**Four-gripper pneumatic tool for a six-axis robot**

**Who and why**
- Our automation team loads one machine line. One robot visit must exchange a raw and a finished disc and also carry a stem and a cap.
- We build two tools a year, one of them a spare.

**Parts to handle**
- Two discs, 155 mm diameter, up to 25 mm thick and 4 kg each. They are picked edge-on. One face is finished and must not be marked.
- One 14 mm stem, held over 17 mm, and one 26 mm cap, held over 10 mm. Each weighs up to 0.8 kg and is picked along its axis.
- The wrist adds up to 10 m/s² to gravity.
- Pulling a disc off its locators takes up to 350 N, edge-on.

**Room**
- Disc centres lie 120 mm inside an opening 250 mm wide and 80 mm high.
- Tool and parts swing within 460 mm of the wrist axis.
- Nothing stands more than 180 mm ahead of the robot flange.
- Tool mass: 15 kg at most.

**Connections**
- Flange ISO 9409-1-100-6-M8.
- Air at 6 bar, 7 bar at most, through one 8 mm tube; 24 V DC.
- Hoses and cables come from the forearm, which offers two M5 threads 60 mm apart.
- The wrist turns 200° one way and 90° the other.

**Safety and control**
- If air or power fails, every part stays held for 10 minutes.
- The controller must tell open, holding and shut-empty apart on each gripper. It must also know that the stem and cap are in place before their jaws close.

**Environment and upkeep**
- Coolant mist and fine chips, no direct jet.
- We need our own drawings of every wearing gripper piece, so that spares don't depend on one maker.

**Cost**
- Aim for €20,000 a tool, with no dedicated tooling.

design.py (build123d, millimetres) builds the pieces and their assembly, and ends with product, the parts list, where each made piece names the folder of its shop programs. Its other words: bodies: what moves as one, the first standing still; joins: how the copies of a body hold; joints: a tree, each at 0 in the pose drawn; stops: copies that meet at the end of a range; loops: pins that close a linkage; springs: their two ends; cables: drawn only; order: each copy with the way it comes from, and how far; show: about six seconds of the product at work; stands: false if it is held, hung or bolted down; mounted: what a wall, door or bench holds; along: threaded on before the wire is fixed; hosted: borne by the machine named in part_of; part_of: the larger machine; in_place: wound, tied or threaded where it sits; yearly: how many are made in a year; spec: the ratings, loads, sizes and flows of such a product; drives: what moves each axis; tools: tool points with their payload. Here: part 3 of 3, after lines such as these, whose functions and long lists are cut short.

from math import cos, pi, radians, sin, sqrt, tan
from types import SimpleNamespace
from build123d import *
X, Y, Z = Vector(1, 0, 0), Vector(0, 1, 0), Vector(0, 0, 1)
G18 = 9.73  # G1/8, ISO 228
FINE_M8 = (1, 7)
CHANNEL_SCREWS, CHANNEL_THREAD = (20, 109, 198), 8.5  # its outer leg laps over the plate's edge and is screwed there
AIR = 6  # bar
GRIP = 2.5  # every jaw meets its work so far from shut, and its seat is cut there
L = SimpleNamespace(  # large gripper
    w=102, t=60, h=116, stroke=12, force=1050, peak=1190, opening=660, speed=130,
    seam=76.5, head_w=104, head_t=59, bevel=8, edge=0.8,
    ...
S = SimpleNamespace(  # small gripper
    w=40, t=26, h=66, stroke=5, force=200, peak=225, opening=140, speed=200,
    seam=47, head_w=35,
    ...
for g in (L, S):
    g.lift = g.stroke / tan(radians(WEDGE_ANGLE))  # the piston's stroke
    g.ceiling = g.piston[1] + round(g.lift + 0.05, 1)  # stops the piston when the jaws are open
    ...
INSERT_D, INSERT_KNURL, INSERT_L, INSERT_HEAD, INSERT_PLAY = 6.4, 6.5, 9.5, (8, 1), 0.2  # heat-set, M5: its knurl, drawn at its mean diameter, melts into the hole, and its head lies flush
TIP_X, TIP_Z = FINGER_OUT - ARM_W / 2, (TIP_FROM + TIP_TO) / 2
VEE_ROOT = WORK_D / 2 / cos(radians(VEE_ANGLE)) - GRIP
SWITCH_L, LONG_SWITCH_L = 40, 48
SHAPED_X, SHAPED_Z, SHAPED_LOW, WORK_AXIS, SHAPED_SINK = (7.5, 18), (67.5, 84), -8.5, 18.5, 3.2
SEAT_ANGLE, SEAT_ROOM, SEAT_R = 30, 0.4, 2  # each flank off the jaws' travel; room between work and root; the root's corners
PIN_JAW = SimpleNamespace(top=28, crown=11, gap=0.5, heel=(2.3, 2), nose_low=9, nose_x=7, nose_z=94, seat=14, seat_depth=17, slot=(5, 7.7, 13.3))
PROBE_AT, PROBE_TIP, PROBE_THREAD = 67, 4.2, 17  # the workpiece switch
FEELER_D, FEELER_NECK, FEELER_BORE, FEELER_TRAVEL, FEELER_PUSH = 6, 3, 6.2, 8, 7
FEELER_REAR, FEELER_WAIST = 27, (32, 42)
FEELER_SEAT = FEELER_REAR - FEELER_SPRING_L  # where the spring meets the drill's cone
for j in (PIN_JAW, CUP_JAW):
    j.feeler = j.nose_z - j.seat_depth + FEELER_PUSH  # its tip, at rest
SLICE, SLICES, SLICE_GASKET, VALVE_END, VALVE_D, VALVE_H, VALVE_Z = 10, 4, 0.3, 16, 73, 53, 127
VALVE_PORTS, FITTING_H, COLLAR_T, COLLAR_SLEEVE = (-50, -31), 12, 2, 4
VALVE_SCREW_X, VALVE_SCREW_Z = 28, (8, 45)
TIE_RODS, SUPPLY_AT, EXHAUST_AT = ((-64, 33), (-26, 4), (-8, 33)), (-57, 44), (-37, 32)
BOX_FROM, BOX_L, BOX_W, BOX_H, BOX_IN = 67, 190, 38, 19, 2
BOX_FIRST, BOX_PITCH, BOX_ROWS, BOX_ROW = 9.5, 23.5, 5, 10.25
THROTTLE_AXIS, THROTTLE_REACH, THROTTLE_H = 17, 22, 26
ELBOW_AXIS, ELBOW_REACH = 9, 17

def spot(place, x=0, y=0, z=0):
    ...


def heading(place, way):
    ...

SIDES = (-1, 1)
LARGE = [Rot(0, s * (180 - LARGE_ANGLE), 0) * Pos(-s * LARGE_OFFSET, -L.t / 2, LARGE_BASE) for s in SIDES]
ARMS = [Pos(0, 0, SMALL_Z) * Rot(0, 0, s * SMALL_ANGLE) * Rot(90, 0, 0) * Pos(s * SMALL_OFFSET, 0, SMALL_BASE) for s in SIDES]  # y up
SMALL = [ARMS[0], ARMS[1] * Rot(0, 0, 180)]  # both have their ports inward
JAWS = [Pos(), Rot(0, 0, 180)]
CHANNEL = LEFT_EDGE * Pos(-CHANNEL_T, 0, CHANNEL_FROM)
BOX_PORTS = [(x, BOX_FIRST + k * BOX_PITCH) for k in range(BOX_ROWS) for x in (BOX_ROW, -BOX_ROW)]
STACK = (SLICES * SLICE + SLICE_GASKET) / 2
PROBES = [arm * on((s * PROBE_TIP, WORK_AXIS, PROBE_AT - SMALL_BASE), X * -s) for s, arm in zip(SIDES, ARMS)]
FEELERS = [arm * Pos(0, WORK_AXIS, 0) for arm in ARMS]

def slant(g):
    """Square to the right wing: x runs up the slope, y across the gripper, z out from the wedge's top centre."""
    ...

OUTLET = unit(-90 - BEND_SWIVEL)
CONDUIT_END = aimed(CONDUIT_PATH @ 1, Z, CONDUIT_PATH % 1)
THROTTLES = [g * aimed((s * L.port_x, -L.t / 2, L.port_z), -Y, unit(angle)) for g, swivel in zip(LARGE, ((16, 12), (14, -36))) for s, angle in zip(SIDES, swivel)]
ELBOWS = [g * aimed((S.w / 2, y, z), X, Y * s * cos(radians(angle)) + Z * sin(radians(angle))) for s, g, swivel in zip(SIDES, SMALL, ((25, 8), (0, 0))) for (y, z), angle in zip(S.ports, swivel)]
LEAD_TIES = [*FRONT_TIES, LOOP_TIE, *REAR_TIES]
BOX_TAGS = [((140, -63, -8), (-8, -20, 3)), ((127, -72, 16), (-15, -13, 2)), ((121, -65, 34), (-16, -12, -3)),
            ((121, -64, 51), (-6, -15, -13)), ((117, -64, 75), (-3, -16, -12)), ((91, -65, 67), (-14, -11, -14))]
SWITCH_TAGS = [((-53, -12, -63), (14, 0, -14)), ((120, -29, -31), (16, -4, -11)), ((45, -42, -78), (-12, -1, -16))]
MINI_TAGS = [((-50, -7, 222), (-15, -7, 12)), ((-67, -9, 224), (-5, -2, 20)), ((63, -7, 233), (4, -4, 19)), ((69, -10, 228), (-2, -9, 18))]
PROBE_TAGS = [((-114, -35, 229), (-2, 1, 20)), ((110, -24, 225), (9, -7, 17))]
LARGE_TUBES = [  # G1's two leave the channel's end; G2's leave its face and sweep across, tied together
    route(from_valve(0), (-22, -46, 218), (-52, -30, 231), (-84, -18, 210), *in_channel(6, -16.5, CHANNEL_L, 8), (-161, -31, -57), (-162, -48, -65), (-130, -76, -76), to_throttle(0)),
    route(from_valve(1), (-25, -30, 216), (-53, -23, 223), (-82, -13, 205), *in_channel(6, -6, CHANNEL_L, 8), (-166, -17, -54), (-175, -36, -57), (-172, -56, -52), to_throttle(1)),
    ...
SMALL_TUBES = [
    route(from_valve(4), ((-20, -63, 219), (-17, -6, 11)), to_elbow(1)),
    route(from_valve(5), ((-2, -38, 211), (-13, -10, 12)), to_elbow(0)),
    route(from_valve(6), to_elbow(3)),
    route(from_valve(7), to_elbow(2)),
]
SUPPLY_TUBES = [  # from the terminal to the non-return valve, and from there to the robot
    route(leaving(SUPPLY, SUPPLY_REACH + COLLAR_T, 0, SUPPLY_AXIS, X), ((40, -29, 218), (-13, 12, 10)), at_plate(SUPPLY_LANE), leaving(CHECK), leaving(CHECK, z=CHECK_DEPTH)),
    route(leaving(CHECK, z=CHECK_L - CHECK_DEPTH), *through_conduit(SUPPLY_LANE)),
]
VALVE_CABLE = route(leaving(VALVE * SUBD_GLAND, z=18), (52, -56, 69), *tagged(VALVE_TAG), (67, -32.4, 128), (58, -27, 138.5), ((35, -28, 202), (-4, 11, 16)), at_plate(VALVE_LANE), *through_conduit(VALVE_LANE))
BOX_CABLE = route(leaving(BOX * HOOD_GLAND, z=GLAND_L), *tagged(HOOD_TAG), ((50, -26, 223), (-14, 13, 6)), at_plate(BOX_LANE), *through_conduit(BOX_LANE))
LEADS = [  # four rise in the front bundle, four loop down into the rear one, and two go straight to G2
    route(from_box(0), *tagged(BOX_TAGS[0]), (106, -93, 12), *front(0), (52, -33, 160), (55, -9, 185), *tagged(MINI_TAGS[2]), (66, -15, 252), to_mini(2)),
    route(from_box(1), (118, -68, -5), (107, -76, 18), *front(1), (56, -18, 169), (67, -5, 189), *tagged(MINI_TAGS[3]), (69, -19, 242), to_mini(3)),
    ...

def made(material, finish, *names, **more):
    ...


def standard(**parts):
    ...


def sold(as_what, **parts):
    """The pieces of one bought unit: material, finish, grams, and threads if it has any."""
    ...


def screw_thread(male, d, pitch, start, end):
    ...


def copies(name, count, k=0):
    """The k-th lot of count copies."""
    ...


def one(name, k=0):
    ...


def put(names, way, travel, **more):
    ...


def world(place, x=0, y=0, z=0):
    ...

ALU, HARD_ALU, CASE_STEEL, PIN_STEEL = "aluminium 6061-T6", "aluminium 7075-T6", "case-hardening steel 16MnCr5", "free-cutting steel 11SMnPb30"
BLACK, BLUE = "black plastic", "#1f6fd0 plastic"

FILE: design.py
BRONZE_GREY, BLACK_DYE = "#8c8872 hard anodised aluminium", "#1c1c1e anodised aluminium"
GRIPPERS = [("G1", "Large", L, LARGE[0], 0), ("G2", "Large", L, LARGE[1], 1), ("G4", "Small", S, SMALL[0], 0), ("G3", "Small", S, SMALL[1], 1)]
CAMS = ["Short switch cam", "Long switch cam"]
GUIDE_PLATES = ["End plate", "Flag plate"]
FEELING = [("G4 feeler", "Long feeler-1", FEELERS[0], 0), ("G3 feeler", "Short feeler-1", FEELERS[1], 1)]
SHAPED = [["Right cup jaw-1", "Left cup jaw-1"], ["Left pin jaw-1", "Right pin jaw-1"]]


def jaw_copies(size, k, j):
    """What moves with jaw j of the k-th gripper of that size."""
    n = 2 * k + j
    if size == "Small":
        return [one("Small base jaw", n), one(GUIDE_PLATES[j], k), *copies("End plate screw", 2, n), SHAPED[k][j], one("Shaped jaw screw", n)]
    return [one("Large base jaw", n), one(CAMS[j], k), one("Cam screw", n), *copies("Cam clamp screw", 2, n), *copies("Finger sleeve", 2, n), one("Cranked finger", n), *copies("Finger screw", 2, n),
            one("Tip dowel", n), one("Fingertip", n), one("Finger pad", n), *copies("Pad insert", 2, n), *copies("Tip screw", 2, n)]


def mechanism_steps(size, g, place, k):
    """Ribs, grooves and wings go in with high-pressure slideway grease, NLGI 2; bore, rod and rings with pneumatic grease that suits NBR."""
    x, z = heading(place, X), heading(place, Z)
    jaws = copies(f"{size} base jaw", 2, k)
    part = lambda name: one(f"{size} {name}", k)
    return [
        {"put": [part("housing")]},
        put(jaws[0], x, g.w), put(jaws[1], -x, g.w),
        put(part("wedge hook"), z, g.h, aside={jaw: list(x * s * g.wedge[0] / 2) for jaw, s in zip(jaws, (1, -1))}),  # its wings enter the slots and draw the jaws in as it goes down
        put(part("rod ring"), -z, g.h), put(part("spring seat"), -z, g.h), put(part("spring"), -z, g.h),
        {"group": part("piston"), "steps": [{"put": [part("piston")]}, put(part("piston ring"), -z, 20)]},
        put("@" + part("piston"), -z, g.h),
        put(part("screw seal"), -z, g.h), put(part("piston screw"), -z, g.h),  # a hand press holds piston and hook together against the spring meanwhile
        {"group": part("cover"), "steps": [{"put": [part("bottom cover")]}, put(part("gasket"), z, 20)]},
        put("@" + part("cover"), -z, 20), put(copies(f"{size} cover screw", 4, k), -z, 20),
        put(part("top cover"), z, 30), put(copies(f"{size} lid screw", 2, k), z, 30),
    ]


def large_steps(k):
    x, y, z = (heading(LARGE[k], way) for way in (X, Y, Z))
    steps = mechanism_steps("Large", L, LARGE[k], k) + [put(copies("Cover plug", 4, k), -z, 10)]
    steps += [put(plug, way, 10) for plug, way in zip(copies("Duct plug", 3, k), (x, -y, y))]
    for j, s in enumerate(SIDES):
        n = 2 * k + j
        steps += [put(one("Switch holder", n), x * s, 30), put(copies("Holder screw", 2, n), x * s, 30), put(one("Jaw switch", n), -z, 40), put(one("Clamp screw", n), x * s, 20),
                  put([one("Switch plug nut", n), one("Switch plug", n)], -z, 20), put(one(CAMS[j], k), x * -s, 40), put(one("Cam screw", n), x * -s, 20), put(copies("Cam clamp screw", 2, n), -z, 20)]
    return steps


def finger_steps(k):
    y, z = heading(LARGE[k], Y), heading(LARGE[k], Z)
    steps = [put([one("Throttle elbow", n), one("Throttle collar", n)], -y, 30) for n in (2 * k, 2 * k + 1)]
    for n in (2 * k, 2 * k + 1):
        steps += [put(copies("Finger sleeve", 2, n), z, 10), put(one("Cranked finger", n), z, 20), put(copies("Finger screw", 2, n), z, 30),
                  put(one("Tip dowel", n), -y, 30), put(one("Fingertip", n), -y, 20),
                  {"group": one("pad", n), "steps": [{"put": [one("Finger pad", n)]}, put(copies("Pad insert", 2, n), -y, 20)]},
                  put("@" + one("pad", n), y, 20), put(copies("Tip screw", 2, n), -y, 40)]
    return steps


def small_steps(k):
    x, z = heading(SMALL[k], X), heading(SMALL[k], Z)
    steps = mechanism_steps("Small", S, SMALL[k], k)
    for j, s in enumerate((1, -1)):
        n = 2 * k + j
        steps += [put(one(GUIDE_PLATES[j], k), x * s, 10), put(copies("End plate screw", 2, n), x * s, 10), put([one("Small elbow", n), one("Small elbow collar", n)], x, 20)]
    return steps + [put(one("Twin switch holder", k), -x, 20), put(copies("Twin holder screw", 2, k), -x, 20), put(copies("Small switch", 2, k), -z, 30), put(one("Twin clamp screw", k), -Z, 30)]


def shaped_steps(k):
    x = heading(SMALL[k], X)
    return [put(copy, x * s, 20) for j, s in enumerate((1, -1)) for copy in (SHAPED[k][j], one("Shaped jaw screw", 2 * k + j))]


def probe_steps(k):
    out, ahead = heading(PROBES[k], -Z), heading(FEELERS[k], Z)
    return [put(one("Feeler spring", k), ahead, 70), put(FEELING[k][1], ahead, 50), put(one("Keeper screw", k), out, 30),
            put(one("Workpiece switch", k), out, 30), *(put(nut, out, 40) for nut in copies("Switch nut", 2, k)), put([one("Angled plug nut", k), one("Angled plug", k)], out, 20)]


TERMINAL = [*copies("Valve slice", 4), *copies("Valve spool", 4), *copies("Pilot coil", 8), *copies("Manual override", 4), *copies("Valve gasket", 5), *copies("Valve tie rod", 3),
            "Left valve end plate-1", "Right valve end plate-1", "Silencer-1", *copies("Silencer screw", 2), "Valve cap-1", "Valve board-1", "Valve cap lid-1", *copies("Valve lid screw", 2), "Valve plug-1"]
SENSOR_BOX = ["Sensor box-1", "Sensor board-1", *copies("Box label", BOX_ROWS), "Hood-1", "Hood latch-1", "Hood button-1"]
TAGS = copies("Lead tag", len(BOX_TAGS + SWITCH_TAGS + MINI_TAGS + PROBE_TAGS)) + copies("Cable tag", 2)
TIES = copies("Lead tie", len(LEAD_TIES)) + ["Tube tie-1"]
MOUTHS = [*(world(p, THROTTLE_REACH - 1, 0, THROTTLE_AXIS) for p in THROTTLES), *(world(p, ELBOW_REACH - 1, 0, ELBOW_AXIS) for p in ELBOWS)]
M8_SOCKET = [screw_thread(False, 8, 1, (0, 0, 0), (0, 0, 4))]


def cable(d, finish, points):
    return {"d": d, "finish": finish, "through": [["frame", world(Pos(at)), list(way)] for at, way in points]}


product = {
    "name": "Four-gripper pneumatic robot tool",
    "yearly": 2,
    "part_of": "six-axis industrial robot",
    "stands": False,
    "mounted": ["Wrist adapter-1", *copies("Ring screw", 6)],  # the conduit holder is screwed to another link of the robot, its forearm
    "pieces": {
        **made(ALU, "aluminium", "Main plate", "Wrist adapter", "Drilled block"),
        **made(ALU, "hard anodised aluminium", "Large piston", "Small piston"),
        **made(ALU, "aluminium", "Forked bracket", threads=[screw_thread(False, 8, FINE_M8[0], spot(p, z=PROBE_TIP - S.w / 2), spot(p, z=PROBE_TIP - S.w / 2 + PROBE_THREAD)) for p in PROBES]),
        **made("aluminium 5052-H32", "aluminium", "Tube channel"),
        **made(ALU, BRONZE_GREY, "Large housing", "Small housing", "Large bottom cover", "Small bottom cover"),
        **made(ALU, BLACK_DYE, "Switch holder", "Twin switch holder"),
        **made(CASE_STEEL, "blackened steel", "Large base jaw", "Small base jaw"),
        **made(CASE_STEEL, "steel", "Large wedge hook", "Small wedge hook"),
        **made("mild steel S235", "blackened steel", *CAMS, *GUIDE_PLATES, "Small top cover"),
        **made(PIN_STEEL, "zinc steel", "Long feeler", "Short feeler"),
        **made("stainless steel 304", "stainless steel", "Large top cover", "Large spring seat", "Small spring seat"),
        **made("spring steel", "steel", "Large spring", "Small spring", "Feeler spring"),
        **made("rubber NBR", "black rubber", "Large gasket", "Small gasket"),
        **made(HARD_ALU, "aluminium", "Cranked finger", "Fingertip", "Right pin jaw", "Left pin jaw", "Right cup jaw", "Left cup jaw"),
        **made("acetal (POM)", "white plastic", "Finger pad"),
        **standard(Centre_screw="ISO4762 M5x16", Flange_dowel="ISO2338 8x24", Ring_washer="ISO7089 M8", Block_screw="ISO4762 M5x30", Block_dowel="ISO2338 6x16",
                   Channel_screw="ISO7380 M4x8", Bracket_screw="ISO4762 M5x25", Bracket_dowel="ISO2338 4x16", Valve_screw="ISO4762 M4x20", Box_screw="ISO4762 M4x25", Elbow_screw="ISO4762 M4x12",
                   Large_rod_ring="ORING 12x2", Large_piston_screw="ISO4762 M6x45", Large_cover_screw="ISO4762 M4x12", Cover_plug="ISO4026 M3x4", Duct_plug="ISO4026 M5x5",
                   Large_lid_screw="ISO4762 M3x8", Cam_screw="ISO7380 M4x6", Cam_clamp_screw="ISO7380 M3x8", Holder_screw="ISO4762 M3x20", Clamp_screw="ISO4762 M3x10", Large_body_screw="ISO4762 M8x60",
                   Finger_screw="ISO4762 M6x16", Tip_dowel="ISO2338 4x24", Tip_screw="ISO10642 M5x30",
                   Small_rod_ring="ORING 7x1.5", Small_piston_screw="ISO4762 M3x25", Small_cover_screw="ISO4762 M2.5x8", Small_lid_screw="ISO4762 M2x5", End_plate_screw="ISO4762 M2x5",
                   Twin_holder_screw="ISO4762 M2.5x16", Twin_clamp_screw="ISO4762 M2.5x25", Small_body_screw="ISO4762 M3x20", Shaped_jaw_screw="ISO4762 M3x12",
                   Keeper_screw="ISO4762 M5x16", Switch_nut="ISO4035 M8x1"),
        "Ring screw": {"bought": "ISO4762 M8x35", "finish": "zinc steel", "hosted": True},
        "Conduit holder screw": {"bought": "ISO4762 M5x12", "finish": "zinc steel", "hosted": True},
        **sold("NBR O-ring 46 x 3, laid round the oval piston", Large_piston_ring=("rubber NBR", "black rubber", 1.4)),
        **sold("NBR O-ring 20 x 1.5, laid round the oval piston", Small_piston_ring=("rubber NBR", "black rubber", 0.2)),
        **sold("flat sealing ring DIN 7603 6 x 10 x 1, soft aluminium", Large_screw_seal=("aluminium", "aluminium", 0.13)),
        **sold("flat sealing ring DIN 7603 3.5 x 6 x 1, soft aluminium", Small_screw_seal=("aluminium", "aluminium", 0.05)),
        **sold("headed heat-set insert M5 x 9.5, knurled, head 8 x 1, for a 6.4 hole", Pad_insert=("brass", "brass", 1.5, [screw_thread(False, 5, 0.8, (0, 0, 0), (0, 0, -INSERT_L))])),
        **sold("centring sleeve 12 x 6, hardened", Large_body_sleeve=("steel", "steel", 2.8)),
        **sold("centring sleeve 10 x 4, hardened", Finger_sleeve=("steel", "steel", 1.5)),
        **sold("centring sleeve 5 x 4, hardened", Small_body_sleeve=("steel", "steel", 0.4)),
        **sold("clip-on edge guard strip for 1.5 mm sheet, cut to length", Edge_guard=("TPE", "#d8dadc plastic", 0.6)),
        **sold("inductive proximity switch M8 x 40, PNP normally closed, 24 V DC 10 mA, range 2 mm", Jaw_switch=("stainless steel", "stainless steel", 10, [screw_thread(True, 8, 1, (0, 0, 6 - SWITCH_L), (0, 0, -SWITCH_L))])),
        **sold("inductive proximity switch M8 x 48, PNP normally open, 24 V DC 10 mA, range 2 mm", Workpiece_switch=("stainless steel", "stainless steel", 12, [screw_thread(True, 8, 1, (0, 0, 0), (0, 0, -LONG_SWITCH_L))])),
        **sold("inductive proximity switch 4 x 22, smooth, with lead, PNP normally open, 24 V DC 10 mA, range 1 mm", Small_switch=("stainless steel", "stainless steel", 2)),
        **sold("moulded cable socket M8 A, 3 pins, straight, 60 V, 3 A", Switch_plug_nut=("brass", "nickel", 3, M8_SOCKET), Switch_plug=("TPU", BLACK, 3)),
        **sold("moulded cable socket M8 A, 3 pins, angled, 60 V, 3 A", Angled_plug_nut=("brass", "nickel", 3, M8_SOCKET), Angled_plug=("TPU", BLACK, 4)),
        **sold("moulded cable plug M8 A, 3 pins, straight, 60 V, 3 A", Box_plug_nut=("brass", "nickel", 3, [screw_thread(True, 8, 1, (0, 0, 0), (0, 0, -5))]), Box_plug=("TPU", BLACK, 3)),
        **sold("push-in throttle elbow G1/8, 6 mm tube, swivelling, with sealing ring, 10 bar", Throttle_elbow=("brass", "nickel", 22, [screw_thread(True, G18, 0.907, (0, 0, 0), (0, 0, -5.5))]), Throttle_collar=("POM", BLUE, 0.2)),
        **sold("push-in throttle elbow M5, one-way, throttling the exhaust, 4 mm tube, metal, swivelling, with sealing ring, 10 bar", Small_elbow=("brass", "nickel", 7, [screw_thread(True, 5, 0.8, (0, 0, 0), (0, 0, -3.5))]), Small_elbow_collar=("POM", BLUE, 0.1)),

        **sold("push-in L-fitting G1/8, 8 mm tube, long body, with sealing ring, 10 bar", Supply_elbow=("PBT", BLACK, 14, [screw_thread(True, G18, 0.907, (0, 0, 0), (0, 0, -6))]), Supply_collar=("POM", BLUE, 0.4)),
        **sold("in-line non-return valve, push-in for 8 mm tube at both ends, 10 bar", Check_valve=("aluminium", "anodised aluminium", 18)),
        **sold("push-in fitting M7, 6 mm tube, inside hexagon, with sealing ring, 10 bar", Large_valve_fitting=("brass", "nickel", 5, [screw_thread(True, 7, 1, (0, 0, 0), (0, 0, -5))]), Large_fitting_collar=("POM", BLUE, 0.2)),
        **sold("push-in fitting M7, 4 mm tube, inside hexagon, with sealing ring, 10 bar", Small_valve_fitting=("brass", "nickel", 4, [screw_thread(True, 7, 1, (0, 0, 0), (0, 0, -5))]), Small_fitting_collar=("POM", BLUE, 0.1)),
        **sold("valve terminal, four 5/2 double solenoid valves of 10 mm, 24 V DC 0.5 W a coil, 400 l/min, with silencer and Sub-D plug",
               Valve_slice=("aluminium", "#26282b plastic", 52, [screw_thread(False, 7, 1, (0, y, VALVE_H), (0, y, VALVE_H - 6.5)) for y in VALVE_PORTS]),
               Valve_spool=("stainless steel", "stainless steel", 5), Pilot_coil=("copper", "copper", 6), Manual_override=("POM", "#2b9be8 plastic", 0.3), Valve_gasket=("rubber NBR", "black rubber", 1),
               Left_valve_end_plate=("aluminium", "#c4c9cf paint", 80, [screw_thread(False, 4, 0.7, (-VALVE_SCREW_X, 0, z), (-VALVE_SCREW_X, -10, z)) for z in VALVE_SCREW_Z]),
               Right_valve_end_plate=("aluminium", "#c4c9cf paint", 80, [*(screw_thread(False, 4, 0.7, (VALVE_SCREW_X, 0, z), (VALVE_SCREW_X, -10, z)) for z in VALVE_SCREW_Z),
                                                                         screw_thread(False, G18, 0.907, (STACK + VALVE_END, *SUPPLY_AT), (STACK + VALVE_END - 8, *SUPPLY_AT))]),
               Valve_tie_rod=("steel", "zinc steel", 7), Silencer=("aluminium", "#c4c9cf paint", 70), Silencer_screw=("steel", "zinc steel", 1.7),
               Valve_cap=("PA6", "#b4b9bf plastic", 15), Valve_board=("FR4", "#1c6b35 plastic", 22),
               Valve_cap_lid=("PA6", BLACK, 20), Valve_lid_screw=("steel", "zinc steel", 1.2), Valve_plug=("PA6", BLACK, 45)),
        **sold("sensor distribution box, 10 x M8, 24 V DC 2 A, with plug-on hood and cable gland",
               Sensor_box=("PBT", "#2b3036 plastic", 120, [screw_thread(False, 8, 1, (x, -BOX_H, z), (x, 7 - BOX_H, z)) for x, z in BOX_PORTS]),
               Sensor_board=("FR4", "#1c6b35 plastic", 30), Box_label=("PA6", "white plastic", 0.2), Hood=("PBT", "#2b3036 plastic", 65), Hood_latch=("PA6", "#2fa44f plastic", 0.5), Hood_button=("PA6", "#2fa44f plastic", 0.4)),
        **sold("flanged conduit elbow NW 29, with snap-in socket", Conduit_elbow=("PA6", "#3a3d42 plastic", 85)),
        **sold("corrugated conduit NW 29, polyamide", Conduit=("PA6", BLACK, 100)),
        **sold("conduit holder NW 29, with sliding insert", Conduit_holder=("PA6", BLACK, 55)),
        **sold("clip-on cable marker 34 x 10, for 4 mm leads", Lead_tag=("PVC", "#efe79a plastic", 0.6)),
        **sold("clip-on cable marker 34 x 10, for 8 mm cables", Cable_tag=("PVC", "#efe79a plastic", 0.7)),
        **sold("cable tie 2.5 x 100, nylon, round four leads", Lead_tie=("PA66", "white plastic", 0.3)),
        **sold("cable tie 2.5 x 100, nylon, round two tubes", Tube_tie=("PA66", "white plastic", 0.3)),
    },
    "bodies": {
        "frame": ["Main plate-1"],
        **{f"{name} jaw {'AB'[j]}": jaw_copies(size, k, j) for name, size, _, _, k in GRIPPERS for j in (0, 1)},
        **{f"{name} piston": [one(f"{size} {part}", k) for part in ("piston", "wedge hook", "piston ring", "screw seal", "piston screw")] for name, size, _, _, k in GRIPPERS},
        **{name: [copy] for name, copy, _, _ in FEELING},
    },
    # Cover and duct plugs go in with thread sealant, and all screws into metal with medium-strength threadlocker; neither is listed as a join
    "joins": [
        ["Flange dowel-1", "Wrist adapter-1", "press"],
        *[[dowel, "Main plate-1", "press"] for dowel in copies("Block dowel", 2) + copies("Bracket dowel", 2)],
        *[[one("Tip dowel", n), one("Cranked finger", n), "press"] for n in range(4)],
        *[[one("Jaw switch", n), one("Switch holder", n), "clamp"] for n in range(4)],
        *[[one("Small switch", n), one("Twin switch holder", n // 2), "clamp"] for n in range(4)],
        *[[one("Pad insert", n), one("Finger pad", n // 2), "press"] for n in range(8)],  # heat-set
        ["Edge guard-1", "Tube channel-1", "clamp"],
        ["Conduit-1", "Conduit elbow-1", "snap"],
    ],
    "joints": [joint for name, _, g, place, _ in GRIPPERS for joint in (
        {"name": name, "type": "slide", "on": "frame", "moves": f"{name} jaw A", "at": world(place, g.w / 4, 0, g.ribs[1]), "axis": list(heading(place, X)), "range": [0, g.stroke]},
        {"name": f"{name} counter jaw", "type": "slide", "on": "frame", "moves": f"{name} jaw B", "at": world(place, -g.w / 4, 0, g.ribs[1]), "axis": list(heading(place, -X)), "range": [0, g.stroke]},
        {"name": f"{name} piston", "type": "slide", "on": "frame", "moves": f"{name} piston", "at": world(place, z=g.rod_seal), "axis": list(heading(place, Z)), "range": [0, g.lift]},
    )] + [{"name": name, "type": "slide", "on": "frame", "moves": name, "at": world(place, z=FEELER_WAIST[1]), "axis": list(heading(place, -Z)), "range": [0, FEELER_TRAVEL]} for name, _, place, _ in FEELING],
    "stops": [{"joint": name, "at": at, "between": [copy, one("Keeper screw", k)]} for name, copy, _, k in FEELING for at in (0, FEELER_TRAVEL)],
    "loops": [{"type": "slot", "between": [f"{name} jaw {side}", f"{name} piston"], "at": world(place * jaw * slant(g).location, -g.wing[1], 0, sum(g.wing[1:]) / 2), "axis": list(heading(place, Y)),
               "along": list(heading(place * jaw, slant(g).x_dir))} for name, _, g, place, _ in GRIPPERS for side, jaw in zip("AB", JAWS)],
    "springs": [*({"copy": one(f"{size} spring", k), "from": [f"{name} piston", world(place, z=g.piston[1])], "to": ["frame", world(place, z=g.spring_top)]} for name, size, g, place, k in GRIPPERS),
                *({"copy": one("Feeler spring", k), "from": ["frame", world(place, z=FEELER_SEAT)], "to": [name, world(place, z=FEELER_REAR)]} for name, _, place, k in FEELING)],
    # Both jaws' force when shutting, at 6 bar (rated) and 7 bar (peak): air on the piston's rod side and the spring, over tan 35, less about half for friction
    "drives": [{"joint": name, "by": [one(f"{size} housing", k), one(f"{size} piston", k)], "rated": g.force, "peak": g.peak, "speed": g.speed} for name, size, g, _, k in GRIPPERS],
    "tools": [*({"on": one("Cranked finger", 2 * k), "at": world(LARGE[k], z=TIP_Z), "payload_kg": 4} for k in (0, 1)),
              *({"on": SHAPED[k][0], "at": world(ARMS[k], 0, WORK_AXIS, SHAPED_Z[1] + 6), "payload_kg": 0.8} for k in (0, 1))],
    # Air, 6 bar from the robot's dress pack: blue tube -> non-return valve -> terminal; slices 1 to 4 -> G1, G2, G4, G3, two tubes each; exhaust through the silencer.
    # When supply or power fails, the double solenoid valves stay as they are and the non-return valve keeps the air in, so the grip holds.
    # Valve rail, 24 V DC 0.17 A, fused in the cell's controller and cut by its stop circuit: valve cable -> Sub-D plug -> cap board -> eight coils of 21 mA.
    # Sensor rail, 24 V DC 0.2 A, fused there too and always live: box cable -> hood -> box board -> ten M8 ports -> eight jaw switches and two workpiece switches, PNP.
    "cables": [
        *(cable(6, "#e4e8ec plastic", way) for way in LARGE_TUBES),
        *(cable(4, "#e4e8ec plastic", way) for way in SMALL_TUBES),
        *(cable(8, BLUE, way) for way in SUPPLY_TUBES), cable(8, "#9aa0a6 plastic", VALVE_CABLE), cable(8, "#9aa0a6 plastic", BOX_CABLE),
        *(cable(4, "#aab0b6 plastic", way) for way in LEADS),
    ],
    "order": [
        {"put": ["Main plate-1"]},
        put("Wrist adapter-1", Y, 20), put("Centre screw-1", -Y, 30), put("Flange dowel-1", Y, 40),
        put(copies("Block dowel", 2), -Y, 20), put("Drilled block-1", -Y, 20), put(copies("Block screw", 2), -Y, 40),
        put(copies("Large body sleeve", 4), -Y, 10),
        *(step for k in (0, 1) for step in ({"group": f"large gripper {k + 1}", "steps": large_steps(k)}, put(f"@large gripper {k + 1}", -Y, 80), put(copies("Large body screw", 2, k), -Y, 70), *finger_steps(k))),
        {"group": "small pair", "steps": [
            {"put": ["Forked bracket-1"]}, *probe_steps(0), *probe_steps(1), put(copies("Small body sleeve", 4), -Z, 10),
            *(step for k in (0, 1) for step in ({"group": f"small gripper {k + 1}", "steps": small_steps(k)}, put(f"@small gripper {k + 1}", -Z, 60), put(copies("Small body screw", 2, k), Z, 30), *shaped_steps(k)))]},
        put(copies("Bracket dowel", 2), -Y, 20), put("@small pair", -Y, 30), put(copies("Bracket screw", 3), Y, 30),
        {"group": "valve terminal", "steps": [
            {"put": TERMINAL},
            *(put([one(f"{size} valve fitting", n), one(f"{size} fitting collar", n)], Z, 20) for size in ("Large", "Small") for n in range(4)),
            put(["Supply elbow-1", "Supply collar-1"], X, 20)]},
        put("@valve terminal", -Y, 100), put(copies("Valve screw", 4), Y, 30),
        put(SENSOR_BOX, -Y, 80), put(copies("Box screw", 2), -Y, 40),
        *(put([one("Box plug nut", n), one("Box plug", n)], -Y, 20) for n in range(len(BOX_PORTS))),
        put("Check valve-1", Y, 30),  # onto the supply tube's end
        put("Conduit elbow-1", Y, 80), put(copies("Elbow screw", 2), Y, 120), put("Conduit-1", OUTLET, 40), put("Conduit holder-1", heading(CONDUIT_END, X), 40), put(copies("Conduit holder screw", 2), Z, 80),
        # Tubes and leads are laid now, three of them through the channel's outlet, and the channel goes over them
        {"group": "channel", "steps": [{"put": ["Tube channel-1"]}, put("Edge guard-1", heading(CHANNEL, Z), 10)]},
        put("@channel", -Y, 40), put(copies("Channel screw", len(CHANNEL_SCREWS)), heading(CHANNEL, -X), 20),
        put(copies("Ring washer", 6), -Y, 20), put(copies("Ring screw", 6), -Y, 50),
        {"put": TAGS, "in_place": "threaded"},
        {"put": TIES, "in_place": "tied"},
    ],
    "show": [
        {"move": {"G1": L.stroke}, "seconds": 0.7}, {"move": {"G1": GRIP, "G2": L.stroke}, "seconds": 0.8}, {"move": {"G2": GRIP, "G3": S.stroke}, "seconds": 0.8},
        {"move": {"G3 feeler": FEELER_PUSH, "G4": S.stroke}, "seconds": 0.6}, {"move": {"G3": GRIP, "G4 feeler": FEELER_PUSH}, "seconds": 0.6}, {"move": {"G4": GRIP}, "seconds": 0.5},
        {"move": {"G1": L.stroke, "G2": L.stroke, "G3": S.stroke, "G4": S.stroke}, "seconds": 1}, {"move": {"G3 feeler": 0, "G4 feeler": 0}, "seconds": 0.4},
        {"move": {"G1": 0, "G2": 0, "G3": 0, "G4": 0}, "seconds": 1},
    ],
    "spec": {
        "grams": 12000,
        "volts": 24,
        "mates": [["Wrist adapter-1", "PCD 100"]],
        "work": [{"drive": f"{name} piston", "by": "fluid", "out": name, "travel": g.stroke, "newtons": g.opening, "rated": round(g.thrust)} for name, _, g, _, _ in GRIPPERS],  # opening, against the spring
        "flows": [{"of": "air", "bar": AIR, "in": mouth, "out": world(place, g.bore[0] / 2 - 3, 0, z), "bore": 1.5}
                  for (_, _, g, place, _), mouths in zip(GRIPPERS, zip(MOUTHS[::2], MOUTHS[1::2])) for mouth, z in zip(mouths, ((g.pilot + g.piston[0]) / 2, g.ceiling - 1))],
        "loads": [*({"in": one(f"{size} housing"), "bar": AIR + 1} for size in ("Large", "Small")),
                  {"on": "Cranked finger-1", "newtons": L.peak / 2, "way": list(heading(LARGE[0], X)), "at": world(LARGE[0], VEE_ROOT, 0, TIP_Z)},
                  {"on": "Right pin jaw-1", "newtons": S.peak / 2, "way": list(heading(ARMS[1], X)), "at": world(ARMS[1], PIN_JAW.seat / 2 + SEAT_ROOM - GRIP, WORK_AXIS, SHAPED_Z[1])}],
    },
}
